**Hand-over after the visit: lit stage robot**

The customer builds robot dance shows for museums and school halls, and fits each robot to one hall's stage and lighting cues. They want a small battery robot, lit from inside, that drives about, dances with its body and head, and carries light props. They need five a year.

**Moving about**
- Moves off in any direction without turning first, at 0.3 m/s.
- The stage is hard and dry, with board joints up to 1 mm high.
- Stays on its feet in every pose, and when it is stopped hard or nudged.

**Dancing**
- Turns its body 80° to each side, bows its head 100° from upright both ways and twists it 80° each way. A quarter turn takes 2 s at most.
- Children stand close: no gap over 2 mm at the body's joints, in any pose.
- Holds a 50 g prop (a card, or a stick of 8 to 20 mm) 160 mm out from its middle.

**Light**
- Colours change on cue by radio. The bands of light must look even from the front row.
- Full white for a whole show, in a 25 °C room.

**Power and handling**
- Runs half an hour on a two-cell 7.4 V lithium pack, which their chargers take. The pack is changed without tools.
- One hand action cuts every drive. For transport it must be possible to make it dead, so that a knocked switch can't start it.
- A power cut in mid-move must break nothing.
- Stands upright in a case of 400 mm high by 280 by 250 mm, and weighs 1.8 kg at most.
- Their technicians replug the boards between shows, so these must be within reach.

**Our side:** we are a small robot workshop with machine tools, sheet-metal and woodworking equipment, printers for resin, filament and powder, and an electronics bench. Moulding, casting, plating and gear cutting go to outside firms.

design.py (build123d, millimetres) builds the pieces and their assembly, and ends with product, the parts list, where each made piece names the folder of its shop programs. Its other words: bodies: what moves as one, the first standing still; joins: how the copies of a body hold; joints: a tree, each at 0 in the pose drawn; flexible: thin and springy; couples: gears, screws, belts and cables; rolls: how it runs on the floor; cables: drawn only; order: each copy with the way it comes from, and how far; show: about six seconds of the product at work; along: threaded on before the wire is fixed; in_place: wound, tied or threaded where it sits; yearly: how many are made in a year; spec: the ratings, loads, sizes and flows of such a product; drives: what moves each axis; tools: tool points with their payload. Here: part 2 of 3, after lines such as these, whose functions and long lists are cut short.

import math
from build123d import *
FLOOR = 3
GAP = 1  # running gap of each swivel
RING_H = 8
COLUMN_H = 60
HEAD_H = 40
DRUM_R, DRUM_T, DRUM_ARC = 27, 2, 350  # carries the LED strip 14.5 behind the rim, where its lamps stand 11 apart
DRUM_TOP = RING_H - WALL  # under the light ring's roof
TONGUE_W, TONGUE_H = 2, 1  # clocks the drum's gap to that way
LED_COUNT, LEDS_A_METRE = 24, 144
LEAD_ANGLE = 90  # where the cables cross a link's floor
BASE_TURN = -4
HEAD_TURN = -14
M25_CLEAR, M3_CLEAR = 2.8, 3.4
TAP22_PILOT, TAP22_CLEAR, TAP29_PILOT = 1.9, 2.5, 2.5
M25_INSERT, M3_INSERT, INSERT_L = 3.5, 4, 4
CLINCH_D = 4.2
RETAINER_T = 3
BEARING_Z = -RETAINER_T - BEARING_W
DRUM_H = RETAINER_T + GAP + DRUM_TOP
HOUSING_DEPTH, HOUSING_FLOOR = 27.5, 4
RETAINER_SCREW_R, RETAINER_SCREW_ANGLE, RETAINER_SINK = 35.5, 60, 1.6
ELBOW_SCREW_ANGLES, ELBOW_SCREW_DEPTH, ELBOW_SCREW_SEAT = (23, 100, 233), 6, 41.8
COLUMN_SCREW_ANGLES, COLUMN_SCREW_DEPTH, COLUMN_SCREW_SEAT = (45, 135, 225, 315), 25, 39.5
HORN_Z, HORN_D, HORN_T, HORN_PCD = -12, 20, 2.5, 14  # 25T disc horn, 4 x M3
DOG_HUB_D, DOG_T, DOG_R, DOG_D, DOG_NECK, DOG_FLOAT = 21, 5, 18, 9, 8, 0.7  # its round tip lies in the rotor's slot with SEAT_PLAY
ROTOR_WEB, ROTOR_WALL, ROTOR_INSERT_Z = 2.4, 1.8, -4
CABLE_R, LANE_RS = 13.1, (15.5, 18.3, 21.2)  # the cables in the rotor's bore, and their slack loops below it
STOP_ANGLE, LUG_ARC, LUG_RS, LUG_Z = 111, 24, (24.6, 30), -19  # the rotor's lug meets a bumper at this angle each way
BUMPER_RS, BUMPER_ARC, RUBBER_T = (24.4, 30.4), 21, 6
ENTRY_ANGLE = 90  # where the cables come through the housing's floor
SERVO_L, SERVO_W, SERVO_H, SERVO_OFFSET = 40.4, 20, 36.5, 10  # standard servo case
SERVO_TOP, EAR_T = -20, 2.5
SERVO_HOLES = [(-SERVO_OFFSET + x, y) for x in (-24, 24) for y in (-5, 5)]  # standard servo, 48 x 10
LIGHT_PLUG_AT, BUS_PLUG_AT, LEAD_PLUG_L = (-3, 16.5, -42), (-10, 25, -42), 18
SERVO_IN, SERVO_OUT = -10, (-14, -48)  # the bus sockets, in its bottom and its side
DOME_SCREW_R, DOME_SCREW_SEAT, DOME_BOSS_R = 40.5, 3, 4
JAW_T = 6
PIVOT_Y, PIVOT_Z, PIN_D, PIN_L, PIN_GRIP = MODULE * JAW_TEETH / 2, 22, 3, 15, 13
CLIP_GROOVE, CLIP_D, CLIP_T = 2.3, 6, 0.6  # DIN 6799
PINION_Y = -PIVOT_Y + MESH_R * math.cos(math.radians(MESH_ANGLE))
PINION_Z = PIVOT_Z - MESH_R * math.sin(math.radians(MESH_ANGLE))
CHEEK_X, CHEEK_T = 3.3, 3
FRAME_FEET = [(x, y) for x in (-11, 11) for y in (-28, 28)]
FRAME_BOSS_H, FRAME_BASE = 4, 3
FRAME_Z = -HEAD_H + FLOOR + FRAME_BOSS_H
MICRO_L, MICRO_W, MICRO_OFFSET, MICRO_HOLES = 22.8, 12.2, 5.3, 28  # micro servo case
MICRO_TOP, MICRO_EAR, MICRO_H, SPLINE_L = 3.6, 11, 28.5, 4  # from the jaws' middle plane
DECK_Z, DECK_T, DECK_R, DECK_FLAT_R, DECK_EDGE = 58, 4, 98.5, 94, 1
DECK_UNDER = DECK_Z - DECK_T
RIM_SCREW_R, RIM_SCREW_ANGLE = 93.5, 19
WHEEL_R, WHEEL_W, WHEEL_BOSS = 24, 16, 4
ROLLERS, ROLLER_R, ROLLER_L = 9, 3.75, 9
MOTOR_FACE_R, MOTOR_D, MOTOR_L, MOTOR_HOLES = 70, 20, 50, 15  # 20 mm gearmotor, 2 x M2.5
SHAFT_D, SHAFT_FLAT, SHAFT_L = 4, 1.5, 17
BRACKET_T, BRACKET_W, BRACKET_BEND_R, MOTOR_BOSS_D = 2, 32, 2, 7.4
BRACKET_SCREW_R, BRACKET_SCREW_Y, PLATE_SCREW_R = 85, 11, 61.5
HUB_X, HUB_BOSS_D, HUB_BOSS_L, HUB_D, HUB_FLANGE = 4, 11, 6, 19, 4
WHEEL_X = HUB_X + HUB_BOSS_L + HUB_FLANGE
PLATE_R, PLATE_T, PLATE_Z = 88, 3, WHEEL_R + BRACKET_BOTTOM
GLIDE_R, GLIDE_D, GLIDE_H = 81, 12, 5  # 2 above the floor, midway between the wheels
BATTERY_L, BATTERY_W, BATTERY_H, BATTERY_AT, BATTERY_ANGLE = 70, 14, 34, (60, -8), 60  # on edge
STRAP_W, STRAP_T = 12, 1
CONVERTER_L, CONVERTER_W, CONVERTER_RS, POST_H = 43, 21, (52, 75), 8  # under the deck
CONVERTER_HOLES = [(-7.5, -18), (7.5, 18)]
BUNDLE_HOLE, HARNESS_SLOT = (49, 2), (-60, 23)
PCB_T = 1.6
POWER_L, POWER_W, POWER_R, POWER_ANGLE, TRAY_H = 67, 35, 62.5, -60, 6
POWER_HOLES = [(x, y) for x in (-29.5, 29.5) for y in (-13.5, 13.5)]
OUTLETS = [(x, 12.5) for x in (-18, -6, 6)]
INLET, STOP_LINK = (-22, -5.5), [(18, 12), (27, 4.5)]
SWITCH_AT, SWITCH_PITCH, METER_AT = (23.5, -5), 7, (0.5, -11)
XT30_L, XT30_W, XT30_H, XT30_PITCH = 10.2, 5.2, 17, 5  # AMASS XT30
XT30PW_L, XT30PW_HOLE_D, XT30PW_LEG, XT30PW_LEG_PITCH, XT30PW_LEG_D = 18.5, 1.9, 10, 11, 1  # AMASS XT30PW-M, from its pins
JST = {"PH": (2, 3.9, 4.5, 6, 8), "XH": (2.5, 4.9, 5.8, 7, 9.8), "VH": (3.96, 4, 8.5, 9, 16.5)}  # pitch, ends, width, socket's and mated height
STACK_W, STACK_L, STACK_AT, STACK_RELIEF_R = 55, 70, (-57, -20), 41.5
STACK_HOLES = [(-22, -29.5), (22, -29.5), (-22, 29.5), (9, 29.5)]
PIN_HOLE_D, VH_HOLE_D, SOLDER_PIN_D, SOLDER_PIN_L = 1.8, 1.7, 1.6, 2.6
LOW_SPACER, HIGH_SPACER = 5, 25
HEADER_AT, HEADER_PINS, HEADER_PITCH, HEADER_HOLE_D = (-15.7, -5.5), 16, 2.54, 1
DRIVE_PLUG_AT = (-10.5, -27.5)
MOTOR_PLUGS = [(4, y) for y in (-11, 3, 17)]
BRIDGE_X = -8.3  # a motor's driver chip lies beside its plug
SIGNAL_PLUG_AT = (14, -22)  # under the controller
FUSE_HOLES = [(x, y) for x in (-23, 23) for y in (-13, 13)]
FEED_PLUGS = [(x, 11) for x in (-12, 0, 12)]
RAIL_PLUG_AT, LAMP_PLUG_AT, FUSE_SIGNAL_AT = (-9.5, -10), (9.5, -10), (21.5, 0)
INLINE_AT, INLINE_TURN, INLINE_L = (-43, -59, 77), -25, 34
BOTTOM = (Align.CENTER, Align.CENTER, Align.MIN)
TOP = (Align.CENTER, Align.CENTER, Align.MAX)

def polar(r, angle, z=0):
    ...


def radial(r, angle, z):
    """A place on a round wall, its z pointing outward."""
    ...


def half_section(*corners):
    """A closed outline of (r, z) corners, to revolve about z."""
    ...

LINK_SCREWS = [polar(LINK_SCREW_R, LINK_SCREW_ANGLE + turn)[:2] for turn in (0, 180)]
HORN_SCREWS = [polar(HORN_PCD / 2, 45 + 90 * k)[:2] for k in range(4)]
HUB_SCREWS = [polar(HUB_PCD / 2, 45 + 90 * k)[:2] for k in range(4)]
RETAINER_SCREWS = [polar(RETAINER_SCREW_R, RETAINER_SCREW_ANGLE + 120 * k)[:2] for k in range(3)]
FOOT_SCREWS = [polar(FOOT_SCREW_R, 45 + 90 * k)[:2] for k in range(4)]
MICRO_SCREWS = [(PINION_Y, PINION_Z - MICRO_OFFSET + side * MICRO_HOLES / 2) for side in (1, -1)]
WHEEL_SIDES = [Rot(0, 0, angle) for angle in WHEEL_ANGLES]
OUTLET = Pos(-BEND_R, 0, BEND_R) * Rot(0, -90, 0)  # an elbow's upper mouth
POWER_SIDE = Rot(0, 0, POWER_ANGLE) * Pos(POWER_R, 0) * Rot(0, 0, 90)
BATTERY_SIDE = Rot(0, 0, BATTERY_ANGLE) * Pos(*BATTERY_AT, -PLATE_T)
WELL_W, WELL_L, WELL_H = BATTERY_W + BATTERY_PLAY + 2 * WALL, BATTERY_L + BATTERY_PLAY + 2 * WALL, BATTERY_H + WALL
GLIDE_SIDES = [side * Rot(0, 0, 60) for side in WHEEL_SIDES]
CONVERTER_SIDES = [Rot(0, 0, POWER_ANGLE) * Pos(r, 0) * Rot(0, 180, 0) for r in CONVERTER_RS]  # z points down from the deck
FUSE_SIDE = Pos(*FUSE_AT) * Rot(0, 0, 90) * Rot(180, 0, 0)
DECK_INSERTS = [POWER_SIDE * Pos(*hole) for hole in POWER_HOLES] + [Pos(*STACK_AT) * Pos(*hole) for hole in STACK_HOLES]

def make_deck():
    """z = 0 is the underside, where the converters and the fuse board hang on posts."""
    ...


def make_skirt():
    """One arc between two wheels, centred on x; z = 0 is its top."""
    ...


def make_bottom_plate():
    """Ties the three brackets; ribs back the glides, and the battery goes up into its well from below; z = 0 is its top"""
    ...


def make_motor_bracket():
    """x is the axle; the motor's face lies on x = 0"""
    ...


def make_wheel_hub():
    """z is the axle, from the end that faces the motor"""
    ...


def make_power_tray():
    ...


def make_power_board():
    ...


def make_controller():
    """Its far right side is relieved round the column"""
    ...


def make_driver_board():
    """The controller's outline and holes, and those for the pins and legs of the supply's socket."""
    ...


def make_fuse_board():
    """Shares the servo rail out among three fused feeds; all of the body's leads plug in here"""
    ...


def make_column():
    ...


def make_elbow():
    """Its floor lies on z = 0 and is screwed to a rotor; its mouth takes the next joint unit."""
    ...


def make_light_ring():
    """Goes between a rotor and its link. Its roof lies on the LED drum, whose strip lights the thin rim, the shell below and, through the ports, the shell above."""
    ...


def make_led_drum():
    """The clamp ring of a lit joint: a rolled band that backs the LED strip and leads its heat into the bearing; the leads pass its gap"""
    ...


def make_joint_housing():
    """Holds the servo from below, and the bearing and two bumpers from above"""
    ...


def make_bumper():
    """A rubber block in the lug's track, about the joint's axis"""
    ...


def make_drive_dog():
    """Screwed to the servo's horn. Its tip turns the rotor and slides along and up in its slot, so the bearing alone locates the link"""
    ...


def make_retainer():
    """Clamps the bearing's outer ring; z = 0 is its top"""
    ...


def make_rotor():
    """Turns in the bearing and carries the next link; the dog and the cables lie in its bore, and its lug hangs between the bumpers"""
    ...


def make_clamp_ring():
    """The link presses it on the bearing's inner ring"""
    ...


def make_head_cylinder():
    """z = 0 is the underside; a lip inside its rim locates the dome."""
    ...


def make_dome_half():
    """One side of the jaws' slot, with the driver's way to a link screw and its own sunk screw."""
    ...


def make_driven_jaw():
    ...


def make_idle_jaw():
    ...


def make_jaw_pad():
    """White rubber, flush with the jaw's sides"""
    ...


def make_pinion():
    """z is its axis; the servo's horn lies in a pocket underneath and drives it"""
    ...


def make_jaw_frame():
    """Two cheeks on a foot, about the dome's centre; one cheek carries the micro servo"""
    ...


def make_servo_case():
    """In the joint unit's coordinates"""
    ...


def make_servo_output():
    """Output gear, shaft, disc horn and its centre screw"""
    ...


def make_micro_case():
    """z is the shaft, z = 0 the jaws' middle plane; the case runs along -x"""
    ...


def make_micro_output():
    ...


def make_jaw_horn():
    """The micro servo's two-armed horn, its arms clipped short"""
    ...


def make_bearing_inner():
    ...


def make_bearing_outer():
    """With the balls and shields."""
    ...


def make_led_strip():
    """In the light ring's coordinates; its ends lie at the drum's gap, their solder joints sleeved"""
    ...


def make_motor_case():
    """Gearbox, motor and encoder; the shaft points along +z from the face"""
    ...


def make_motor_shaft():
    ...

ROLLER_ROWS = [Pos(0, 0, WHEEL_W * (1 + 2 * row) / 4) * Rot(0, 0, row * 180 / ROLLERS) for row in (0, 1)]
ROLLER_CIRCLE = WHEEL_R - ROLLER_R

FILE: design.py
def make_omni_frame():
    """z is the axle, from the face that lies on the hub."""
    with BuildPart() as frame:
        Cylinder(ROLLER_CIRCLE - ROLLER_R - 0.8, WHEEL_W, align=BOTTOM)
        Cylinder(10, WHEEL_W + WHEEL_BOSS, align=BOTTOM)
        for row in ROLLER_ROWS:
            with Locations(row):
                with PolarLocations(ROLLER_CIRCLE - 2, ROLLERS, 180 / ROLLERS):
                    Box(9, 2.4, WHEEL_W / 2 - 1)
                Torus(ROLLER_CIRCLE, 0.65, mode=Mode.SUBTRACT)
        Cylinder(4, WHEEL_W + WHEEL_BOSS, align=BOTTOM, mode=Mode.SUBTRACT)
        with Locations(*HUB_SCREWS):
            Cylinder(M25_CLEAR / 2, WHEEL_W + WHEEL_BOSS, align=BOTTOM, mode=Mode.SUBTRACT)
    return frame.part


def make_omni_rollers():
    """One row of barrel rollers on their wire."""
    half = ROLLER_L / 2
    end = math.sqrt(WHEEL_R**2 - half**2) - ROLLER_CIRCLE
    with BuildPart() as roller:
        with BuildSketch():
            with BuildLine():
                ThreePointArc((end, -half), (ROLLER_R, 0), (end, half))
                Polyline((end, half), (0, half), (0, -half), (end, -half))
            make_face()
        revolve(axis=Axis.Y)
    with BuildPart() as row:
        Torus(ROLLER_CIRCLE, 0.6, rotation=(0, 0, 180 / ROLLERS))
        with PolarLocations(ROLLER_CIRCLE, ROLLERS):
            add(roller.part)
    return row.part


def make_battery():
    with BuildPart() as battery:
        Box(BATTERY_W, BATTERY_L, BATTERY_H, align=BOTTOM)
        fillet(battery.edges().filter_by(Axis.Y), 1.5)
    return battery.part


def make_battery_strap():
    """Round the well and the pack in it; it opens under the robot."""
    with BuildPart() as strap:
        with BuildSketch(Plane.XZ):
            with Locations((0, WELL_H / 2)):
                RectangleRounded(WELL_W + 2 * STRAP_T, WELL_H + 2 * STRAP_T, STRAP_T)
                Rectangle(WELL_W, WELL_H, mode=Mode.SUBTRACT)
        extrude(amount=STRAP_W / 2, both=True)
    return strap.part


def make_glide():
    with BuildPart() as glide:
        Cylinder(GLIDE_D / 2, GLIDE_H, align=TOP)
        fillet(glide.edges().sort_by(Axis.Z)[0], 3)
    return glide.part


def make_converter():
    with BuildPart() as module:
        Box(CONVERTER_W, CONVERTER_L, PCB_T, align=BOTTOM)
        with Locations((0, 0, PCB_T)):
            Box(12, 12, 6, align=BOTTOM)
            with Locations((3, -10.5), (-3, 10.5)):
                Cylinder(3.2, 8, align=BOTTOM)
            with Locations((2, -18), (-2, 18)):  # terminals
                Box(10, 6, 8, align=BOTTOM)
        with Locations(*CONVERTER_HOLES):
            Cylinder(TAP22_CLEAR / 2, PCB_T, align=BOTTOM, mode=Mode.SUBTRACT)
    return module.part


def make_xt30():
    """Socket and plug, mated; one end is chamfered as its key."""
    with BuildPart() as plug:
        with BuildSketch() as outline:
            Rectangle(XT30_L, XT30_W)
            chamfer(outline.vertices().group_by(Axis.X)[0], 1.4)
        extrude(amount=XT30_H - 3)
        with Locations(*[(0, side * XT30_W / 2, z) for side in (-1, 1) for z in (8, 10, 12)]):  # seam and grip
            Box(XT30_L, 0.6, 0.6, mode=Mode.SUBTRACT)
        with GridLocations(XT30_PITCH, 0, 2, 1):  # sleeved solder cups above, pins below
            Cylinder(1.8, XT30_H, align=BOTTOM)
            Cylinder(SOLDER_PIN_D / 2, SOLDER_PIN_L, align=TOP)
    return plug.part


def make_drive_plug():
    """A lying XT30PW-M with its two legs, and the lead's plug in it; the leads leave along +x."""
    with BuildPart() as plug:
        with Locations((-2, 0)):
            Box(XT30PW_L + 2, XT30_L, XT30_W, align=(Align.MIN, Align.CENTER, Align.MIN))
        chamfer(plug.edges().filter_by(Axis.X).group_by(Axis.Y)[0], 1.4)
        with GridLocations(0, XT30_PITCH, 1, 2):
            Cylinder(SOLDER_PIN_D / 2, SOLDER_PIN_L, align=TOP)
        with Locations((XT30PW_LEG, 0)):
            Box(3, XT30PW_LEG_PITCH + 2.4, 3, align=BOTTOM)
            with GridLocations(0, XT30PW_LEG_PITCH, 1, 2):
                Cylinder(XT30PW_LEG_D / 2 - 0.1, SOLDER_PIN_L, align=TOP)
    return plug.part


def make_bridge_chip():
    """HSOP-8"""
    with BuildPart() as chip:
        Box(3.9, 4.9, 1.6, align=BOTTOM)
        with GridLocations(0, 1.27, 1, 4):
            Box(6, 0.4, 0.3, align=BOTTOM)
    return chip.part


def make_pack_plug():
    """The pack's XT30 and that of the robot's lead, mated along z; the chamfered end is minus"""
    with BuildPart() as plug:
        Box(XT30_W, XT30_L, XT30_H, align=BOTTOM)
        chamfer(plug.edges().filter_by(Axis.Z).group_by(Axis.Y)[-1], 1.4)
    return plug.part


def make_balance_plug():
    """The pack's three-way JST XH, which hangs mouth down for the charger"""
    with BuildPart() as plug:
        Box(4.1, 8.3, 7.5, align=BOTTOM)
        with Locations((0, 0, 7.5)):
            Box(5.7, 9.8, 1.5, align=TOP)
    return plug.part


def make_inline_plug():
    """The battery's plug pair, along x."""
    with BuildPart() as plug:
        Box(INLINE_L, 8, 13)
        chamfer(plug.edges().filter_by(Axis.X).group_by(Axis.Z)[0], 2)
        with Locations((0, 4), (0, -4)):
            Box(0.6, 0.8, 13, mode=Mode.SUBTRACT)
    return plug.part


def make_jst_plug(series, ways):
    """A JST plug in its upright socket, with its key rib."""
    pitch, ends, width, socket, mated = JST[series]
    length = pitch * (ways - 1) + ends
    with BuildPart() as plug:
        Box(length, width, socket, align=BOTTOM)
        Box(length - 0.9, 0.75 * width, mated, align=BOTTOM)
        with Locations((0, 0.4 * width, 0)):
            Box(length / 2, 0.15 * width, mated, align=BOTTOM)
    return plug.part


def make_lead_plug(width, thickness):
    """A keyed wire-to-wire pair, from z = 0 down"""
    with BuildPart() as plug:
        Box(width, thickness, LEAD_PLUG_L, align=TOP)
        chamfer(plug.edges().filter_by(Axis.Z).group_by(Axis.X)[0], 0.8)
    return plug.part


def make_stack_header():
    """Two stacked sockets and a pin strip, so that no pin lies bare."""
    length = HEADER_PINS * HEADER_PITCH
    with BuildPart() as header:
        Box(HEADER_PITCH, length, HIGH_SPACER, align=BOTTOM)
        with Locations(*[(side * HEADER_PITCH / 2, 0, z) for side in (-1, 1) for z in (11, HIGH_SPACER - 2.5)]):
            Box(0.6, length, 0.4, mode=Mode.SUBTRACT)
        with Locations((0, 0, HIGH_SPACER / 2)):
            with GridLocations(0, HEADER_PITCH, 1, HEADER_PINS):
                Box(0.6, 0.6, HIGH_SPACER + 2 * SOLDER_PIN_L)
    return header.part


def make_rocker_switch():
    with BuildPart() as switch:
        Box(13.5, 8.5, 16, align=BOTTOM)
        with GridLocations(SWITCH_PITCH, 0, 2, 1):
            Cylinder(SOLDER_PIN_D / 2, SOLDER_PIN_L, align=TOP)
        with Locations((0, 0, 16)):
            Box(15, 10, 1.5, align=BOTTOM)
        with BuildSketch(Plane.XZ):
            Polygon((-4.8, 17), (4.8, 17), (4.8, 20.5), (0, 18.4), (-4.8, 18), align=None)
        extrude(amount=3.2, both=True)
    return switch.part


def make_voltmeter():
    """Three digits of 0.28 inch behind one window."""
    with BuildPart() as meter:
        Box(22.5, 10, 7.5, align=BOTTOM)
        with Locations((0, 0, 7.5)):
            with GridLocations(7, 0, 3, 1):
                Box(5.4, 7.6, 0.3, align=TOP, mode=Mode.SUBTRACT)
    return meter.part


def make_spacer(length, stud, tapped):
    """M3 hexagon spacer, its stud pointing down."""
    with BuildPart() as spacer:
        with BuildSketch():
            RegularPolygon(2.75, 6, major_radius=False)
        extrude(amount=length)
        Cylinder(1.5, stud, align=TOP)
        with Locations((0, 0, length)):
            Cylinder(1.5, tapped, align=TOP, mode=Mode.SUBTRACT)
    return spacer.part


def make_thumb_screw():
    with BuildPart() as screw:
        revolve(half_section((0, -8), (1.5, -8), (1.5, 0), (3, 0), (3, 4), (4, 4), (4, 7.5), (3.5, 8), (0, 8)), Axis.Z)
        with PolarLocations(4.1, 18):
            Cylinder(0.35, 8, align=BOTTOM, mode=Mode.SUBTRACT)
    return screw.part


def make_cap_screw(d, length):
    """ISO 4762."""
    head, key = {2: (3.8, 1.5), 2.5: (4.5, 2), 3: (5.5, 2.5)}[d]
    with BuildPart() as screw:
        Cylinder(d / 2, length, align=TOP)
        Cylinder(head / 2, d, align=BOTTOM)
        with BuildSketch(Plane.XY.offset(d)):
            RegularPolygon(key / 2, 6, major_radius=False)
        extrude(amount=-0.55 * d, mode=Mode.SUBTRACT)
    return screw.part


def make_button_screw(d, length):
    """ISO 7380."""
    head, high, key = {2.5: (4.7, 1.4, 1.5), 3: (5.7, 1.65, 2)}[d]
    with BuildPart() as screw:
        with BuildSketch(Plane.XZ):
            with BuildLine():
                Polyline((0.22 * head, high), (0, high), (0, -length), (d / 2, -length), (d / 2, 0), (head / 2, 0), (head / 2, 0.25))
                RadiusArc((head / 2, 0.25), (0.22 * head, high), -0.6 * head)
            make_face()
        revolve(axis=Axis.Z)
        with BuildSketch(Plane.XY.offset(high)):
            RegularPolygon(key / 2, 6, major_radius=False)
        extrude(amount=-1, mode=Mode.SUBTRACT)
    return screw.part


def make_tapping_screw(d, length):
    head, high = {2.2: (4.2, 1.8), 2.9: (5.5, 2.4)}[d]
    with BuildPart() as screw:
        revolve(half_section((0, -length), (0.1 * d, -length), (d / 2, 0.8 * d - length), (d / 2, 0), (head / 2, 0), (head / 2, 0.6 * high), (head / 3, high), (0, high)), Axis.Z)
        with Locations(Pos(0, 0, high), Pos(0, 0, high) * Rot(0, 0, 90)):
            Box(d, 0.25 * d, high / 2, align=TOP, mode=Mode.SUBTRACT)
    return screw.part


def make_set_screw():
    """ISO 4026 M3x4."""
    with BuildPart() as screw:
        revolve(half_section((0, -4), (1.15, -4), (1.5, -3.65), (1.5, 0), (0, 0)), Axis.Z)
        with BuildSketch():
            RegularPolygon(0.75, 6, major_radius=False)
        extrude(amount=-1.5, mode=Mode.SUBTRACT)
    return screw.part


def make_insert(d):
    with BuildPart() as insert:
        Cylinder((d + 1) / 2, INSERT_L, align=TOP)
        Cylinder(d / 2, INSERT_L, align=TOP, mode=Mode.SUBTRACT)
    return insert.part


def make_clinch_nut():
    with BuildPart() as nut:
        revolve(half_section((1.5, -0.9), (CLINCH_D / 2, -0.9), (CLINCH_D / 2, 0), (3.15, 0), (3.15, 1.5), (1.5, 1.5)), Axis.Z)
    return nut.part


def make_jaw_pin():
    """A clevis pin with a groove for its clip; z = 0 is the underside of its head."""
    r, neck, groove = PIN_D / 2, CLIP_GROOVE / 2, -PIN_GRIP - CLIP_T - 0.05
    with BuildPart() as pin:
        revolve(half_section((0, 1), (2.5, 1), (2.5, 0), (r, 0), (r, -PIN_GRIP), (neck, -PIN_GRIP), (neck, groove), (r, groove),
                             (r, 0.4 - PIN_L), (r - 0.4, -PIN_L), (0, -PIN_L)), Axis.Z)
    return pin.part


def make_pin_clip():
    """An E-clip, open towards +x."""
    with BuildPart() as clip:
        with BuildSketch():
            Circle(CLIP_D / 2)
            Circle(CLIP_GROOVE / 2, mode=Mode.SUBTRACT)
            Rectangle(CLIP_D, 0.85 * CLIP_GROOVE, align=(Align.MIN, Align.CENTER), mode=Mode.SUBTRACT)
        extrude(amount=CLIP_T)
    return clip.part


# ---------------------------------------------------------------- places

FLIP = Rot(180, 0, 0)
ALONG_X = Rot(0, 90, 0)  # z along +x, x down
BASE = Rot(0, 0, BASE_TURN)
DECK = BASE * Pos(0, 0, DECK_Z)
SIDES = [BASE * side for side in WHEEL_SIDES]
BRACKETS = [side * Pos(MOTOR_FACE_R, 0, WHEEL_R) for side in SIDES]
AXLES = [bracket * ALONG_X for bracket in BRACKETS]
WHEELS = [axle * Pos(0, 0, WHEEL_X) for axle in AXLES]
PLATE = BASE * Pos(0, 0, PLATE_Z)
BATTERY = PLATE * BATTERY_SIDE
PACK_PLUG, BALANCE_PLUG = BATTERY * Pos(3.4, BATTERY_L / 2 + 10.5, 15), BATTERY * Pos(-3.4, BATTERY_L / 2 + 10.5, 2)
CONVERTERS = [DECK * Pos(0, 0, -DECK_T) * side * Pos(0, 0, POST_H) for side in CONVERTER_SIDES]
FUSES = DECK * Pos(0, 0, -DECK_T) * FUSE_SIDE * Pos(0, 0, POST_H + PCB_T)
POWER = DECK * POWER_SIDE * Pos(0, 0, TRAY_H + PCB_T)  # top faces of the boards
DRIVER = DECK * Pos(*STACK_AT, LOW_SPACER + PCB_T)
CONTROLLER = DRIVER * Pos(0, 0, HIGH_SPACER + PCB_T)
INLINE = BASE * Pos(*INLINE_AT) * Rot(0, 0, INLINE_TURN)

COLUMN = DECK * Rot(0, 0, 180)
SWING = COLUMN * Pos(0, 0, COLUMN_H)
SWING_ROTOR = Pos(0, 0, DECK_Z + COLUMN_H)
LOWER_ELBOW = SWING_ROTOR * Pos(0, 0, GAP + RING_H)
TILT = LOWER_ELBOW * OUTLET
TILT_ROTOR = TILT * Rot(0, 0, 180)
UPPER_ELBOW = TILT_ROTOR * Pos(0, 0, GAP)
ROLL = UPPER_ELBOW * OUTLET
ROLL_ROTOR = ROLL * Rot(0, 0, 180 + HEAD_TURN)
HEAD = ROLL_ROTOR * Pos(0, 0, GAP + RING_H)
DOME = HEAD * Pos(0, 0, HEAD_H)
UNITS, ROTORS = [SWING, TILT, ROLL], [SWING_ROTOR, TILT_ROTOR, ROLL_ROTOR]
RINGS = [rotor * Pos(0, 0, GAP) for rotor in (SWING_ROTOR, ROLL_ROTOR)]
DOME_SIDES = [DOME, DOME * Rot(0, 0, 180)]
JAWS = [side * Pos(0, -PIVOT_Y, PIVOT_Z) * Rot(0, 0, -90) * Rot(90, 0, 0) for side in DOME_SIDES]
JAW_PINS = [DOME * Pos(CHEEK_X + CHEEK_T, y, PIVOT_Z) * ALONG_X for y in (-PIVOT_Y, PIVOT_Y)]
MICRO = DOME * Pos(0, PINION_Y, PINION_Z) * Rot(0, 90, 0) * Rot(0, 0, 180)
LIGHT_PLUGS = [LOWER_ELBOW * Pos(-6, 2, 8.5) * Rot(-90, 0, 0), TILT * Pos(*LIGHT_PLUG_AT), ROLL * Pos(*LIGHT_PLUG_AT), HEAD * Pos(25, 8, 22) * Rot(-90, 0, 0)]
BUS_PLUGS = [TILT * Pos(*BUS_PLUG_AT), HEAD * Pos(-19, 15, 19) * FLIP]

if __name__ == "__main__":
    skirt, bracket, hub, elbow, light_ring, dome_half = make_skirt(), make_motor_bracket(), make_wheel_hub(), make_elbow(), make_light_ring(), make_dome_half()
    housing, retainer, rotor, led_drum = make_joint_housing(), make_retainer(), make_rotor(), make_led_drum()
    dog, bumper, jaw_pad, glide = make_drive_dog(), make_bumper(), make_jaw_pad(), make_glide()
    servo_case, servo_output, bearing_inner, bearing_outer = make_servo_case(), make_servo_output(), make_bearing_inner(), make_bearing_outer()
    motor_case, motor_shaft, omni_frame, omni_rollers = make_motor_case(), make_motor_shaft(), make_omni_frame(), make_omni_rollers()
    led_strip, converter, xt30, motor_plug = make_led_strip(), make_converter(), make_xt30(), make_jst_plug("PH", 6)
    signal_plug, feed_plug, link_plug = make_jst_plug("PH", 3), make_jst_plug("XH", 3), make_jst_plug("VH", 2)
    bridge_chip = make_bridge_chip()
    low_spacer, high_spacer = make_spacer(LOW_SPACER, INSERT_L, 4), make_spacer(HIGH_SPACER, 5, 7)
    m3_insert, m25_insert, clinch_nut, jaw_pin = make_insert(3), make_insert(2.5), make_clinch_nut(), make_jaw_pin()
    thumb_screw, set_screw, pin_clip = make_thumb_screw(), make_set_screw(), make_pin_clip()
    button_8, button_12, motor_screw = make_button_screw(3, 8), make_button_screw(3, 12), make_button_screw(2.5, 5)
    cap_6, horn_screw, dome_screw = make_cap_screw(3, 6), make_cap_screw(3, 8), make_cap_screw(2.5, 8)
    short_cap, long_cap, wheel_screw = make_cap_screw(2.5, 12), make_cap_screw(2.5, 20), make_cap_screw(2.5, 25)
    tap_short, tap_long, tap_big = make_tapping_screw(2.2, 6.5), make_tapping_screw(2.2, 8), make_tapping_screw(2.9, 9.5)
    foot_screw, light_plug, bus_plug = make_tapping_screw(2.9, 13), make_lead_plug(9, 5.5), make_lead_plug(8, 3)
    pair = (-BRACKET_SCREW_Y, BRACKET_SCREW_Y)

    assembly = Compound(children=[
        DECK * Pos(0, 0, -DECK_T) * make_deck(),  # Deck-1
        *[DECK * place * m3_insert for place in DECK_INSERTS],  # Deck insert
        *[side * Rot(0, 0, 60) * Pos(0, 0, DECK_UNDER) * skirt for side in SIDES],  # Skirt
        *[side * Pos(*polar(RIM_SCREW_R, a, DECK_UNDER)) * m3_insert for side in SIDES for a in (RIM_SCREW_ANGLE, 120 - RIM_SCREW_ANGLE)],  # Skirt insert
        *[side * Pos(*polar(RIM_SCREW_R, RIM_SCREW_ANGLE, DECK_Z)) * thumb_screw for side in SIDES],  # Thumb screw
        *[side * Pos(*polar(RIM_SCREW_R, 120 - RIM_SCREW_ANGLE, DECK_Z)) * button_8 for side in SIDES],  # Skirt screw
        *[place * bracket for place in BRACKETS],  # Motor bracket
        *[side * Pos(BRACKET_SCREW_R, y, DECK_UNDER - BRACKET_T) * FLIP * clinch_nut for side in SIDES for y in pair],  # Upper clinch nut
        *[side * Pos(PLATE_SCREW_R, y, PLATE_Z + BRACKET_T) * clinch_nut for side in SIDES for y in pair],  # Lower clinch nut
        *[side * Pos(BRACKET_SCREW_R, y, DECK_Z) * button_8 for side in SIDES for y in pair],  # Bracket screw
        *[side * Pos(PLATE_SCREW_R, y, PLATE_Z - PLATE_T) * FLIP * button_8 for side in SIDES for y in pair],  # Plate screw
        *[axle * motor_case for axle in AXLES],  # Gearmotor
        *[axle * motor_shaft for axle in AXLES],  # Gearmotor shaft
        *[axle * Pos(0, side * MOTOR_HOLES / 2, BRACKET_T) * motor_screw for axle in AXLES for side in (-1, 1)],  # Motor screw
        *[axle * Pos(0, 0, HUB_X) * hub for axle in AXLES],  # Wheel hub
        *[axle * radial(SHAFT_FLAT + 4, 0, HUB_X + HUB_BOSS_L / 2) * set_screw for axle in AXLES],  # Set screw
        *[wheel * omni_frame for wheel in WHEELS],  # Omni wheel
        *[wheel * row * omni_rollers for wheel in WHEELS for row in ROLLER_ROWS],  # Omni rollers
        *[wheel * Pos(x, y, WHEEL_W + WHEEL_BOSS) * wheel_screw for wheel in WHEELS for x, y in HUB_SCREWS],  # Wheel screw
        PLATE * make_bottom_plate(),  # Bottom plate-1
        *[PLATE * side * Pos(GLIDE_R, 0, -PLATE_T) * glide for side in GLIDE_SIDES],  # Glide
        BATTERY * make_battery(),  # Battery-1
        PACK_PLUG * make_pack_plug(),  # Pack plug-1
        BALANCE_PLUG * make_balance_plug(),  # Balance plug-1
        BATTERY * make_battery_strap(),  # Battery strap-1
        CONVERTERS[0] * converter,  # Servo converter-1
        CONVERTERS[1] * converter,  # Light converter-1
        *[place * Pos(x, y, PCB_T) * tap_short for place in CONVERTERS for x, y in CONVERTER_HOLES],  # Converter screw
        FUSES * Pos(0, 0, -PCB_T) * make_fuse_board(),  # Fuse board-1
        *[FUSES * Pos(*hole) * tap_big for hole in FUSE_HOLES],  # Fuse board screw
        FUSES * Pos(*RAIL_PLUG_AT) * make_jst_plug("VH", 4),  # Rail plug-1
        *[FUSES * Pos(*place) * feed_plug for place in FEED_PLUGS],  # Feed plug
        FUSES * Pos(*LAMP_PLUG_AT) * make_jst_plug("XH", 4),  # Lamp plug-1
        DECK * POWER_SIDE * make_power_tray(),  # Power tray-1
        POWER * Pos(0, 0, -PCB_T) * make_power_board(),  # Power board-1
        *[POWER * Pos(*hole) * button_12 for hole in POWER_HOLES],  # Power board screw
        *[POWER * Pos(*place) * xt30 for place in OUTLETS],  # Outlet plug
        POWER * Pos(*INLET) * xt30,  # Black plug-1
        *[POWER * Pos(*place) * link_plug for place in STOP_LINK],  # Link plug
        POWER * Pos(*SWITCH_AT) * make_rocker_switch(),  # Rocker switch-1
        POWER * Pos(*METER_AT) * make_voltmeter(),  # Voltmeter-1
        *[DECK * Pos(*STACK_AT) * Pos(*hole) * low_spacer for hole in STACK_HOLES],  # Low spacer
        DRIVER * Pos(0, 0, -PCB_T) * make_driver_board(),  # Driver board-1
        DRIVER * Pos(*DRIVE_PLUG_AT) * make_drive_plug(),  # Drive plug-1
        *[DRIVER * Pos(*place) * motor_plug for place in MOTOR_PLUGS],  # Motor plug

        *[DRIVER * Pos(BRIDGE_X, y) * bridge_chip for _, y in MOTOR_PLUGS],  # Bridge chip
        DRIVER * Pos(*HEADER_AT) * make_stack_header(),  # Stack header-1
        *[DRIVER * Pos(*hole) * high_spacer for hole in STACK_HOLES],  # High spacer
        CONTROLLER * Pos(0, 0, -PCB_T) * make_controller(),  # Controller-1
        CONTROLLER * Pos(*SIGNAL_PLUG_AT, -PCB_T) * FLIP * signal_plug,  # Signal plug-1
        FUSES * Pos(*FUSE_SIGNAL_AT) * Rot(0, 0, -90) * signal_plug,  # Signal plug-2
        *[CONTROLLER * Pos(*hole) * cap_6 for hole in STACK_HOLES],  # Controller screw
        INLINE * make_inline_plug(),  # Battery plug-1
        COLUMN * make_column(),  # Column-1
        *[COLUMN * Pos(x, y, -DECK_T) * FLIP * foot_screw for x, y in FOOT_SCREWS],  # Foot screw
        *[SWING * radial(COLUMN_SCREW_SEAT, a, -COLUMN_SCREW_DEPTH) * tap_short for a in COLUMN_SCREW_ANGLES],  # Column screw
        *[unit * housing for unit in UNITS],  # Joint housing
        *[unit * servo_case for unit in UNITS],  # Servo
        *[unit * Rot(0, 0, side * (STOP_ANGLE + (LUG_ARC + BUMPER_ARC) / 2)) * Pos(0, 0, LUG_Z) * bumper for unit in UNITS for side in (-1, 1)],  # Bumper
        *[place * light_plug for place in LIGHT_PLUGS],  # Light plug
        *[place * bus_plug for place in BUS_PLUGS],  # Bus plug
        *[place * servo_output for place in ROTORS],  # Servo horn
        *[unit * Pos(x, y, -HOUSING_DEPTH - EAR_T) * FLIP * tap_big for unit in UNITS for x, y in SERVO_HOLES],  # Servo screw
        *[place * rotor for place in ROTORS],  # Rotor
        *[place * Pos(x, y, ROTOR_INSERT_Z) * m25_insert for place in ROTORS for x, y in LINK_SCREWS],  # Rotor insert
        *[place * Pos(0, 0, HORN_Z) * dog for place in ROTORS],  # Drive dog
        *[place * Pos(x, y, HORN_Z + DOG_T) * horn_screw for place in ROTORS for x, y in HORN_SCREWS],  # Horn screw
        *[unit * Pos(0, 0, BEARING_Z) * bearing_outer for unit in UNITS],  # Bearing outer ring
        *[place * Pos(0, 0, BEARING_Z) * bearing_inner for place in ROTORS],  # Bearing inner ring
        *[unit * retainer for unit in UNITS],  # Retainer
        *[unit * Pos(x, y, -RETAINER_SINK) * tap_short for unit in UNITS for x, y in RETAINER_SCREWS],  # Retainer screw
        TILT_ROTOR * Pos(0, 0, -RETAINER_T) * make_clamp_ring(),  # Clamp ring-1
        *[ring * Pos(0, 0, DRUM_TOP - DRUM_H) * led_drum for ring in RINGS],  # LED drum
        *[ring * light_ring for ring in RINGS],  # Light ring
        *[ring * led_strip for ring in RINGS],  # LED strip
        *[place * elbow for place in (LOWER_ELBOW, UPPER_ELBOW)],  # Elbow
        *[unit * radial(ELBOW_SCREW_SEAT, a, -ELBOW_SCREW_DEPTH) * tap_long for unit in (TILT, ROLL) for a in ELBOW_SCREW_ANGLES],  # Elbow screw
        *[link * Pos(x, y, FLOOR) * long_cap for link in (LOWER_ELBOW, HEAD) for x, y in LINK_SCREWS],  # Long link screw
        *[UPPER_ELBOW * Pos(x, y, FLOOR) * short_cap for x, y in LINK_SCREWS],  # Short link screw
        HEAD * make_head_cylinder(),  # Head cylinder-1
        *[side * Pos(DOME_SCREW_R, 0) * m25_insert for side in DOME_SIDES],  # Head insert
        DOME * make_jaw_frame(),  # Jaw frame-1
        *[DOME * Pos(x, y, FRAME_Z + FRAME_BASE) * tap_long for x, y in FRAME_FEET],  # Frame screw
        MICRO * make_micro_case(),  # Jaw servo-1
        MICRO * make_micro_output(),  # Jaw servo shaft-1
        *[DOME * Pos(-MICRO_EAR - EAR_T, y, z) * Rot(0, -90, 0) * tap_long for y, z in MICRO_SCREWS],  # Jaw servo screw
        MICRO * make_jaw_horn(),  # Jaw horn-1
        MICRO * make_pinion(),  # Pinion-1
        MICRO * Pos(0, 0, JAW_T / 2) * make_cap_screw(2, 6),  # Pinion screw-1
        JAWS[0] * make_driven_jaw(),  # Driven jaw-1
        JAWS[1] * make_idle_jaw(),  # Idle jaw-1
        *[place * jaw_pad for place in JAWS],  # Jaw pad
        *[place * jaw_pin for place in JAW_PINS],  # Jaw pin
        *[place * Pos(0, 0, -PIN_GRIP - CLIP_T) * pin_clip for place in JAW_PINS],  # Pin clip
        *[side * dome_half for side in DOME_SIDES],  # Dome half
        *[side * Pos(DOME_SCREW_R, 0, DOME_SCREW_SEAT) * dome_screw for side in DOME_SIDES],  # Dome screw
    ])


# ---------------------------------------------------------------- product

WHITE, BLACK, IVORY, STEEL = "#eeeef2 plastic", "#1c1c20 plastic", "#e6e0d0 plastic", "stainless steel"
BUS_SERVO = "standard-size serial bus servo 6 V 1.5 N m, 270 degrees, metal gears, with 25T disc horn"
MICRO_SERVO = "micro serial bus servo 6 V 0.23 N m, metal gears"
GEARMOTOR = "20 mm geared DC motor 7.4 V 1.2 A, 50:1, 150 rpm, with Hall encoder"
OMNI_WHEEL = "48 mm double-row omni wheel"
BEARING = "thin-section ball bearing 6810-ZZ 50x65x7"


def made(folder, material, finish):
    return {"folder": folder, "material": material, "finish": finish}


def unit(name, grams, material, finish, threads=()):
    return {"bought": name, "grams": grams, "material": material, "finish": finish, "threads": list(threads)}


def thread(male, d, pitch, start, end):
    return {"male": male, "d": d, "pitch": pitch, "from": list(start), "to": list(end)}


def spacer(length, stud, tapped, grams):
    return unit(f"black anodised aluminium hexagon spacer M3x{length}, male-female", grams, "aluminium 6061-T6", "#1c1c20 paint",
                [thread(True, 3, 0.5, (0, 0, 0), (0, 0, -stud)), thread(False, 3, 0.5, (0, 0, length), (0, 0, length - tapped))])


def copies(name, count, group=0):
    """The names of the group's copies, where each group has count of them."""
    return [f"{name}-{group * count + k + 1}" for k in range(count)]


def at(place, x=0, y=0, z=0):
    return [round(v, 3) for v in (place * Pos(x, y, z)).position]


def way(place, x=0, y=0, z=1):
    return [round(v, 5) for v in (place * Pos(x, y, z)).position - place.position]


def put(names, place=BASE, towards=(0, 0, 1), travel=30):
    return {"put": [names] if isinstance(names, str) else names, "from": way(place, *towards), "travel": travel}


def screw_in(names, places):
    return [put(name, place, travel=12) for name, place in zip(names, places)]


DOWN, OUT = (0, 0, -1), (1, 0, 0)
POWER_PARTS = [*copies("Outlet plug", 3), "Black plug-1", *copies("Link plug", 2), "Rocker switch-1", "Voltmeter-1"]
DRIVER_PARTS = [*copies("Bridge chip", 3), "Drive plug-1", *copies("Motor plug", 3), "Stack header-1"]
FUSE_PARTS = ["Rail plug-1", *copies("Feed plug", 3), "Lamp plug-1", "Signal plug-2"]


def unit_fixed(k):
    return [f"{name}-{k + 1}" for name in ("Joint housing", "Servo", "Bearing outer ring", "Retainer")] + copies("Bumper", 2, k) + copies("Servo screw", 4, k) + copies("Retainer screw", 3, k)


def unit_turning(k):
    return [f"{name}-{k + 1}" for name in ("Servo horn", "Drive dog", "Rotor", "Bearing inner ring")] + copies("Rotor insert", 2, k) + copies("Horn screw", 4, k)


def wheel_body(k):
    return [f"{name}-{k + 1}" for name in ("Gearmotor shaft", "Wheel hub", "Set screw", "Omni wheel")] + copies("Omni rollers", 2, k) + copies("Wheel screw", 4, k)


def build_unit(k):
    """Its own leads are tied in with their slack loops as it is built, and end in plugs above and below."""
    n, place = k + 1, UNITS[k]
    return {"group": f"joint unit {n}", "steps": [
        {"put": [f"Joint housing-{n}"]},
        put(copies("Bumper", 2, k), place),
        put([f"Servo-{n}", f"Servo horn-{n}"], place, DOWN),
        put(copies("Servo screw", 4, k), place, DOWN),
        {"group": f"rotor {n}", "steps": [
            {"put": [f"Rotor-{n}"]},
            put(copies("Rotor insert", 2, k), place, DOWN),
            put([f"Bearing outer ring-{n}", f"Bearing inner ring-{n}"], place)]},
        put(f"@rotor {n}", place),
        put(f"Retainer-{n}", place),
        put(copies("Retainer screw", 3, k), place),
        put(f"Drive dog-{n}", place),
        put(copies("Horn screw", 4, k), place)]}


def build_drive(k):
    n, axle = k + 1, AXLES[k]
    return {"group": f"drive {n}", "steps": [
        {"put": [f"Motor bracket-{n}"]},
        put(copies("Upper clinch nut", 2, k), towards=DOWN, travel=8),
        put(copies("Lower clinch nut", 2, k), travel=8),
        put([f"Gearmotor-{n}", f"Gearmotor shaft-{n}"], axle, DOWN, 35),
        put(copies("Motor screw", 2, k), axle),
        put(f"Wheel hub-{n}", axle),
        put(f"Set screw-{n}", axle, OUT, 12),
        put([f"Omni wheel-{n}", *copies("Omni rollers", 2, k)], axle),
        put(copies("Wheel screw", 4, k), axle)]}


def fit_unit(k, plugs):
    """A joint unit is plugged in front of the elbow's mouth, goes in with its plugs, and is screwed from the side."""
    return [put(plugs, UNITS[k], travel=65), build_unit(k), put(f"@joint unit {k + 1}", UNITS[k], travel=65),
            *screw_in(copies("Elbow screw", 3, k - 1), [UNITS[k] * radial(0, angle, 0) for angle in ELBOW_SCREW_ANGLES])]


def fit_light(n):
    """The strip is stuck on its drum, the drum stands on the bearing, and the light ring comes down over both."""
    return [{"group": f"lamp {n}", "steps": [{"put": [f"LED drum-{n}"]}, put(f"LED strip-{n}")]}, put(f"@lamp {n}"), put(f"Light ring-{n}")]


def drive(joint, by, rated, peak, speed):
    return {"joint": joint, "by": by, "rated": rated, "peak": peak, "speed": speed, "brake": False}


def lead(d, colour, *legs, off=0, turn=0):
    """A wire that bends smoothly inside a chain of corners, or lies beside that way; each leg is (body, place, corners in that place)."""
    corners = [(body, (place * Pos(*corner)).position) for body, place, chain in legs for corner in chain]
    spans = list(zip(corners, corners[1:]))
    through, across = [], Vector(1, 2, 3)
    for ((_, a), (body, b)), share in zip(spans, [0, *[0.5] * (len(spans) - 2), 1]):
        along = (b - a).normalized()
        across = (across - along * across.dot(along)).normalized()
        point = a + (b - a) * share + across.rotate(Axis((0, 0, 0), along), turn) * off
        through.append([body, [round(v, 2) for v in point], [round(v, 3) for v in along]])
    return {"d": d, "finish": f"{colour} plastic", "through": through}


def bundle(d, colours, *legs):
    """Cores that lie round one way."""
    return [lead(d, colour, *legs, off=d / 2 / math.sin(math.pi / len(colours)), turn=360 * k / len(colours)) for k, colour in enumerate(colours)]


RED, DARK, BROWN, ORANGE, GREEN, BLUE, YELLOW, PALE = "#b01c1c", "#18181a", "#6a3a2a", "#e07020", "#28884a", "#2a50b8", "#d8c030", "#e4e4e4"
MOTOR_CORES, BUS_CORES, LIGHT_CORES = (RED, DARK, BLUE, GREEN, YELLOW, PALE), (RED, BROWN, ORANGE), (RED, PALE, GREEN)


def power_pair(legs):
    """A red and a black 18 AWG wire; legs(s) gives the way of the one on side s."""
    return [lead(2.2, colour, *legs(s)) for s, colour in ((1, RED), (-1, DARK))]


def from_plug(place, s, rise=9, pitch=XT30_PITCH, top=XT30_H):
    x, y = place
    return ("base", POWER, [(x + s * pitch / 2, y, top), (x + s * pitch / 2, y, top + rise)])


def from_link(place, s):
    return from_plug(place, s, 5, JST["VH"][0], JST["VH"][-1])


def backwards(leg):
    return (*leg[:2], leg[2][::-1])


def at_terminal(k, end, s):
    """Into the side of a converter's inlet (end = 1) or outlet (end = -1); the terminals' screws face down."""
    return ("base", CONVERTERS[k], [(-2 * end + 2.5 * s, end * y, PCB_T + 4) for y in (30, 21)])


def to_fuses(place, series, drop=8, along=0):
    """Up into a plug on the fuse board."""
    return ("base", FUSES, [(place[0] + along, place[1], JST[series][-1] + below) for below in (drop, 0)])


LINKS = ["base", "lower elbow", "upper elbow", "head"]
INNER, MIDDLE, OUTER = range(3)  # the lanes through a joint


def through_joint(k, lane):
    """In through the housing's floor, half a turn of slack over the servo, out through the rotor's bore."""
    r, out = LANE_RS[lane], LEAD_ANGLE + 28 * (lane - 1)
    step = (out + 180 - ENTRY_ANGLE) / 6
    return [(LINKS[k], UNITS[k], [polar(r, ENTRY_ANGLE, -32), polar(r, ENTRY_ANGLE, -21), *[polar(r, ENTRY_ANGLE + n * step, -17) for n in (1, 2, 3)]]),
            (LINKS[k + 1], ROTORS[k], [polar(r, out - 2 * step, -17), polar((r + CABLE_R) / 2, out - step, -17), polar(CABLE_R, out, -13), polar(CABLE_R, out, -3)])]


def service_loop(k, lane, *start):
    """A hairpin over an elbow's floor: it pays out 90 mm, so that the next joint unit is plugged outside the mouth."""
    r = 23.5 + 3.2 * lane
    return (LINKS[k], (LOWER_ELBOW, UPPER_ELBOW)[k - 1], [*start, *[polar(r, angle, 9) for angle in (10, -35, -80)], *[polar(r, angle, 21) for angle in (-80, -35)]])


def from_servo(k):
    return (LINKS[k], UNITS[k], [(SERVO_OUT[0], SERVO_W / 2 + 2, SERVO_OUT[1]), (SERVO_OUT[0], 25, SERVO_OUT[1])])


def to_servo(k, drop=12):
    return (LINKS[k], UNITS[k], [(SERVO_IN, 0, SERVO_TOP - SERVO_H - drop), (SERVO_IN, 0, SERVO_TOP - SERVO_H - 2)])


def at_plug(k, place, end, run=7):
    """Into the near end (end = 1) or the far end (end = -1) of a plug pair that hangs in link k."""
    z = (end - 1) * LEAD_PLUG_L / 2
    return (LINKS[k], place, [(0, 0, z + end * run), (0, 0, z)])


def at_strip(k, side):
    """Through the light ring's slit and the drum's gap to the strip's first lamp (side = 1) or from its last (side = -1)."""
    z = GAP + DRUM_TOP - TONGUE_H - 3 + 1.5 * side
    return (LINKS[k + 1], ROTORS[k], [(7 + 3 * side, 0, z), (DRUM_R - 3, 0, z), (DRUM_R + 0.5, 0.7 * side, z)])


def up_the_column(socket, *way):
    return [backwards(socket), ("base", BASE, list(way))]


def signal_wire(s, colour):
    """One of the three twisted wires from the controller, through the column's window and the deck's bore, to the fuse board."""
    x, y = SIGNAL_PLUG_AT
    return lead(1, colour, ("base", CONTROLLER, [(x + 2 * s, y, -PCB_T - 8), (x + 2 * s, y, -PCB_T - 17)]),
                ("base", BASE, [(-30, -42 + s, 72), (-25, -55, 70 + s), (-17, -55 - s, 66), (-8, -51, 64 - s), (-4 + s, -40, 65), (-5 + s, -24, 66), (-20, -12 + s, 60), (-22, -8 + s, 44),
                                (-24, 5 + s, 40), (-44, 3 + s, 26)]),
                to_fuses((FUSE_SIGNAL_AT[0], FUSE_SIGNAL_AT[1] + 2 * s), "PH", 10 - s))


# Rails. Battery 7.4 V with its own 15 A cut-out, 10 A fuse, then the rocker switch and the stop link in series: either cuts every drive.
#   The inlet is male, the outlets are female and the stop link has plugs of another kind, so the battery's lead fits the inlet alone.
#   7.4 V, 4 A: outlet 1 to the driver board; a DRV8231A (3.7 A, set to 1.5) for each gearmotor (1.2 A stalled); six cores carry motor and Hall encoder.
#   5 V, 0.5 A from a 2 A step-down regulator on the driver board, 3.3 V, 0.25 A on the controller; the stack header carries supply, six PWM and six encoder lines.
#   6 V, 5.2 A with all four servos stalled: outlet 2 to the 8 A servo converter, then 18 AWG and a 10 A plug to the fuse board. From there three feeds,
#     each with a 2.5 A fuse, 22 AWG and 3 A plugs: swing 1.5 A; tilt 1.5 A; roll and jaws 2.2 A. Each servo has its own driver and potentiometer.
#   5 V, 1.7 A at full white: outlet 3 to the light converter, which gives 2.5 A at most; 22 AWG and 3 A plugs chain the two LED strips from the fuse board.
#   Three twisted wires bring the servo bus, its ground and the LED data (raised to 5 V) from the controller to the fuse board.
#   There are no fans and no brakes: the head is parked upright, and after a power cut it sinks on to a bumper.
# Each slack loop is tied at the housing's eyes and at the rotor's; the ties are not drawn
CORE = 1.3  # 22 AWG
CABLES = [
    *power_pair(lambda s: [("base", BATTERY, [(3.4, BATTERY_L / 2, 5.5 + 1.5 * s)]), ("base", PACK_PLUG, [(0, -2.5 * s, -9.5 + 1.5 * s), (0, -2.5 * s, 0)])]),
    *bundle(1, (RED, PALE, DARK), ("base", BATTERY, [(-3.4, BATTERY_L / 2, 24)]), ("base", BALANCE_PLUG, [(0, 0, 22), (0, 0, 7.5)])),
    *power_pair(lambda s: [("base", PACK_PLUG, [(0, -2.5 * s, XT30_H), (0, -2.5 * s, XT30_H + 11)]),  # with 50 mm of slack, to draw the pack out
                           ("base", BASE, [(-16, 66 - 1.3 * s, 48), (-16 + 1.3 * s, 50, 44), (-38, 46 - 1.3 * s, 42), (-56, 50 - 1.3 * s, 42), (-72 + 1.3 * s, 48, 40), (-66 + 1.3 * s, 34, 38),
                                           (-66 + 1.3 * s, 23, 42), (-66 + 1.3 * s, 23, 77 + 2.5 * s), (-66, -20, 77 + 2.5 * s)]),
                           ("base", INLINE, [(-INLINE_L / 2 - 9, 0, 2.5 * s), (-INLINE_L / 2, 0, 2.5 * s)])]),
    *power_pair(lambda s: [("base", INLINE, [(INLINE_L / 2, 0, 2.5 * s), (INLINE_L / 2 + 12, 0, 2.5 * s)]),
                           ("base", BASE, [(-6, -78 + 1.2 * s, 91 + 1.2 * s)]), backwards(from_plug(INLET, s, 10 + s))]),
    *power_pair(lambda s: [from_plug(OUTLETS[0], s, 13 + s), ("base", BASE, [(-12, -47 - 1.3 * s, 98), (-30, -60 - 1.3 * s, 96), (-39 + 1.3 * s, -74 - s, 82), (-42 + 1.3 * s, -68, 66.5)]),
                           ("base", DRIVER, [(DRIVE_PLUG_AT[0] + XT30PW_L + 7 + 1.3 * s, DRIVE_PLUG_AT[1] + 2.5 * s, 2.6), (DRIVE_PLUG_AT[0] + XT30PW_L, DRIVE_PLUG_AT[1] + 2.5 * s, 2.6)])]),
    *[wire for k in (0, 1) for wire in power_pair(lambda s: [
        from_plug(OUTLETS[k + 1], s),
        ("base", BASE, [(38 + 6 * k + 1.2 * s, -27 - s, 103 - 3 * k), (47 + 3 * k + 1.2 * s, -17, 115 - 3 * k), (48.5 + 2 * k + 1.2 * s, 8 + k, 119 - 4 * k),
                        (49 + 1.3 * s, 7 - 4 * k, 90), (49 + 1.3 * s, 7 - 4 * k, 39 + 3 * k), (54 + 8 * k - 1.3 * s, -14 - 8 * k, 39 + 2 * k)]), at_terminal(k, 1, s)])],
    *power_pair(lambda s: [from_link(STOP_LINK[0], s), ("base", POWER, [(x + 2 * s, y, z) for x, y, z in ((17, 16, 35), (22, 15, 45), (32, 7, 45), (33, 3, 33))]),
                           backwards(from_link(STOP_LINK[1], s))]),
    *[core for k, (plug, x, way_points) in enumerate(zip(MOTOR_PLUGS, (-59.5, -56.5, -53.5), ([(-15, 34, 45)], [(-35, 27, 44)], [(-32, -4, 44), (-37, 20, 44)]))) for core in bundle(
        0.9, MOTOR_CORES, ("base", AXLES[k], [(-MOTOR_D / 2 - 3, 0, 3 - MOTOR_L), (-MOTOR_D / 2 - 13, 0, 3 - MOTOR_L)]),
        ("base", BASE, [*way_points, (x, HARNESS_SLOT[1], 44), (x, HARNESS_SLOT[1], 84)]),
        ("base", DRIVER, [(x - STACK_AT[0], plug[1], 19), (x - STACK_AT[0], plug[1], 8)]))],
    *[lead(d, colour, backwards(at_terminal(k, -1, s)), ("base", BASE, [(-20, -46 - 5 * k + 1.3 * s, 40), (-38, -40 - 5 * k + 1.3 * s, 39), (-50, -38 - 5 * k + 1.3 * s, 21)]),
           to_fuses(RAIL_PLUG_AT, "VH", 9, JST["VH"][0] * (1 - 2 * k + s / 2))) for k, d in enumerate((2.2, CORE)) for s, colour in ((1, RED), (-1, DARK))],
    *[signal_wire(s, colour) for s, colour in ((1, BROWN), (0, DARK), (-1, DARK))],
    # swing; tilt; roll and jaws
    *bundle(CORE, BUS_CORES, *up_the_column(to_fuses(FEED_PLUGS[2], "XH"), (-36, -6, 27), (-20, -1, 39), (10, 0, 39)), to_servo(0)),
    *bundle(CORE, BUS_CORES, *up_the_column(to_fuses(FEED_PLUGS[1], "XH"), (-36, -14, 27), (-20, -9, 39), (-1, -10, 39), (0, -18, 48)), *through_joint(0, MIDDLE),
            service_loop(1, MIDDLE, (0, 13, 9), (18, 19, 9)), ("lower elbow", LOWER_ELBOW, [(31, -3, 25)]), to_servo(1)),
    *bundle(CORE, BUS_CORES, *up_the_column(to_fuses(FEED_PLUGS[0], "XH"), (-36, -19, 27), (-20, -5, 39), (0, -6, 39), (0, -15, 48)), *through_joint(0, INNER),
            service_loop(1, INNER, (6, 11.5, 9), (17, 15, 9)), ("lower elbow", LOWER_ELBOW, [(23, 6, 20), (23, 20, 25)]), at_plug(1, BUS_PLUGS[0], -1)),
    *bundle(CORE, BUS_CORES, backwards(at_plug(1, BUS_PLUGS[0], 1, 4)), *through_joint(1, OUTER),
            service_loop(2, OUTER, (-6, 11.5, 9), (4, 20, 9), (20, 22, 9)), ("upper elbow", UPPER_ELBOW, [(31, -3, 25)]), to_servo(2)),
    *bundle(CORE, BUS_CORES, from_servo(2), *through_joint(2, OUTER), ("head", HEAD, [(-6, 11.5, 6), (-13, 13, 9)]), at_plug(3, BUS_PLUGS[1], 1, 5)),
    *bundle(CORE, BUS_CORES, backwards(at_plug(3, BUS_PLUGS[1], -1, 15)), ("head", MICRO, [(20, 0, -29), (MICRO_L / 2 - MICRO_OFFSET, 0, -29)])),
    # the lower light ring, then the upper
    *bundle(CORE, LIGHT_CORES, *up_the_column(to_fuses(LAMP_PLUG_AT, "XH", 12), (-52, -11, 22), (-34, -9, 22), (-16, -3, 35), (3, -8, 35), (1, -21, 47)), *through_joint(0, OUTER),
            at_plug(1, LIGHT_PLUGS[0], 1, 9.5)),
    *bundle(CORE, LIGHT_CORES, backwards(at_plug(1, LIGHT_PLUGS[0], -1)), ("lower elbow", LOWER_ELBOW, [(6, -23, 8.5), (8, -3, 9)]), at_strip(0, 1)),
    *bundle(CORE, LIGHT_CORES, backwards(at_strip(0, -1)), service_loop(1, OUTER, (3, 3, 9), (18, 24, 11)),
            ("lower elbow", LOWER_ELBOW, [(29, 5, 21), (26, 15, 31)]), at_plug(1, LIGHT_PLUGS[1], -1)),
    *bundle(CORE, LIGHT_CORES, backwards(at_plug(1, LIGHT_PLUGS[1], 1, 4)), *through_joint(1, MIDDLE), service_loop(2, INNER, (0, 13, 9), (17, 15, 9)),
            ("upper elbow", UPPER_ELBOW, [(23, 5, 20), (26, 15, 31)]), at_plug(2, LIGHT_PLUGS[2], -1)),
    *bundle(CORE, LIGHT_CORES, backwards(at_plug(2, LIGHT_PLUGS[2], 1, 4)), *through_joint(2, MIDDLE), ("head", HEAD, [(6, 10, 4), (15, 21, 10)]), at_plug(3, LIGHT_PLUGS[3], 1, 13)),
    *bundle(CORE, LIGHT_CORES, backwards(at_plug(3, LIGHT_PLUGS[3], -1, 9)), ("head", HEAD, [(22, -19, 10), (10, -3, 10)]), at_strip(2, 1)),
]

product = {
    "name": "LED-lit S-arm stage robot on three omni wheels",
    "yearly": 5,
    "pieces": {
        "Deck": made("deck", "PA12", WHITE),
        "Skirt": made("skirt", "PA12", WHITE),
        "Bottom plate": made("bottom_plate", "PETG", WHITE),
        "Motor bracket": made("motor_bracket", "aluminium 5052-H32", "aluminium"),
        "Wheel hub": made("wheel_hub", "aluminium 6061-T6", "aluminium"),
        "Power tray": made("power_tray", "PLA", "#34343a plastic"),
        "Power board": made("power_board", "FR4", "#18181c plastic"),
        "Driver board": made("driver_board", "FR4", "#18181c plastic"),
        "Fuse board": made("fuse_board", "FR4", "#18181c plastic"),
        "Controller": made("controller", "FR4", "#1c4fc0 plastic"),
        "Column": made("column", "PA12", WHITE),
        "Joint housing": made("joint_housing", "PETG", "clear"),  # undyed, as is the retainer, to pass the ring's light on to the shell below
        "Retainer": made("retainer", "PETG", "clear"),
        "Rotor": made("rotor", "PA12", WHITE),
        "Drive dog": made("drive_dog", "PETG", WHITE),
        "Bumper": made("bumper", "rubber NBR", BLACK),
        "Clamp ring": made("clamp_ring", "PETG", WHITE),
        "LED drum": made("led_drum", "aluminium 5052-H32", "aluminium"),
        "Light ring": made("light_ring", "PA12", "#fdf4ff plastic"),
        "Elbow": made("elbow", "PA12", WHITE),
        "Head cylinder": made("head_cylinder", "PA12", WHITE),
        "Dome half": made("dome_half", "PA12", WHITE),
        "Jaw frame": made("jaw_frame", "PETG", WHITE),
        "Pinion": made("pinion", "PETG", WHITE),
        "Driven jaw": made("driven_jaw", "PA12", WHITE),
        "Idle jaw": made("idle_jaw", "PA12", WHITE),
        "Jaw pad": made("jaw_pad", "rubber NBR", WHITE),
        "Servo": unit(BUS_SERVO, 52, "PA6-GF30", BLACK),
        "Servo horn": unit(BUS_SERVO, 5, "aluminium 6061-T6", "aluminium", [thread(False, 3, 0.5, (x, y, HORN_Z), (x, y, HORN_Z - HORN_T)) for x, y in HORN_SCREWS]),
        "Jaw servo": unit(MICRO_SERVO, 12.5, "ABS", BLACK),
        "Jaw servo shaft": unit(MICRO_SERVO, 1, "brass C360", "brass", [thread(False, 2, 0.4, (0, 0, SPLINE_L - MICRO_TOP), (0, 0, SPLINE_L - MICRO_TOP - 5))]),
        "Jaw horn": unit("two-armed horn for micro servos, 20 teeth", 0.3, "acetal (POM)", WHITE),
        "Bearing outer ring": unit(BEARING, 33, "bearing steel 100Cr6", "steel"),
        "Bearing inner ring": unit(BEARING, 17, "bearing steel 100Cr6", "steel"),
        "Gearmotor": unit(GEARMOTOR, 44, "steel DC01", "zinc steel", [thread(False, 2.5, 0.45, (0, y, 0), (0, y, -5)) for y in (-MOTOR_HOLES / 2, MOTOR_HOLES / 2)]),
        "Gearmotor shaft": unit(GEARMOTOR, 2, "steel C45", "steel"),
        "Omni wheel": unit(OMNI_WHEEL, 16, "PA6", BLACK),
        "Omni rollers": unit(OMNI_WHEEL, 4.5, "TPU", "#8c8c96 plastic"),
        "Battery": unit("lithium polymer pack 2S 7.4 V 1300 mAh 25C, with 15 A protection board, thermistor and balance lead", 72, "PVC", "#30343c plastic"),
        "Battery strap": unit("hook-and-loop strap 12 mm", 1.5, "fabric", "black fabric"),
        "Pack plug": unit("XT30 in-line plug pair 15 A, female on the pack", 2, "PA6", "#e0b020 plastic"),
        "Balance plug": unit("JST XH plug, 3 ways, 3 A", 0.3, "PA6", IVORY),
        "Glide": unit(f"self-adhesive nylon glide {GLIDE_D}x{GLIDE_H}", 0.6, "PA6", WHITE),
        "Battery plug": unit("keyed in-line battery plug pair 30 A", 7, "PA6", "#c8607a plastic"),
        "Servo converter": unit("step-down converter module 6 V 8 A, current-limited", 16, "FR4", "#1e6a3c plastic"),
        "Light converter": unit("step-down converter module 5 V 2.5 A, current-limited", 11, "FR4", "#1e6a3c plastic"),
        "LED strip": unit(f"adhesive LED strip 5 mm wide, 5 V 4.3 W, {LED_COUNT} addressable RGB LEDs 2020, {LEDS_A_METRE} a metre", 2, "PET", "white plastic"),
        "Outlet plug": unit("XT30 socket and plug 15 A, female on the board", 2, "PA6", "#e8802a plastic"),
        "Black plug": unit("XT30 socket and plug 15 A, black, male on the board", 2, "PA6", BLACK),
        "Link plug": unit("JST VH socket and plug, 2 ways, 10 A, black", 1.2, "PA6", BLACK),
        "Rail plug": unit("JST VH socket and plug, 4 ways, 10 A", 2.2, "PA6", IVORY),
        "Feed plug": unit("JST XH socket and plug, 3 ways, 3 A", 0.6, "PA6", IVORY),
        "Lamp plug": unit("JST XH socket and plug, 4 ways, 3 A", 0.8, "PA6", IVORY),
        "Drive plug": unit("XT30PW-M right-angle socket and XT30 plug 15 A", 2.5, "PA6", BLACK),
        "Bridge chip": unit("DRV8231A H-bridge motor driver 4.5 to 33 V, 3.7 A, with current limit, HSOP-8", 0.1, "bakelite", BLACK),
        "Motor plug": unit("JST PH socket and plug, 6 ways, 2 A", 0.6, "PA6", IVORY),
        "Signal plug": unit("JST PH socket and plug, 3 ways, 2 A", 0.4, "PA6", IVORY),
        "Light plug": unit("latching wire-to-wire plug pair, 3 ways, 2.5 pitch, 3 A", 1, "PA6", IVORY),
        "Bus plug": unit("keyed flat servo plug pair, 3 ways, 2.54 pitch, 3 A", 0.7, "PA6", BLACK),
        "Stack header": unit("stacking pin header and two sockets 1x16, 2.54 pitch, 25 high", 4, "PBT-GF30", BLACK),
        "Rocker switch": unit("miniature rocker switch 12 V 10 A, for boards", 3, "PA6", BLACK),
        "Voltmeter": unit("three-digit LED voltmeter module 3 to 30 V, 0.28 inch", 3, "ABS", "#7a1414 plastic"),
        "Low spacer": spacer(LOW_SPACER, INSERT_L, 4, 0.4),
        "High spacer": spacer(HIGH_SPACER, 5, 7, 1.7),
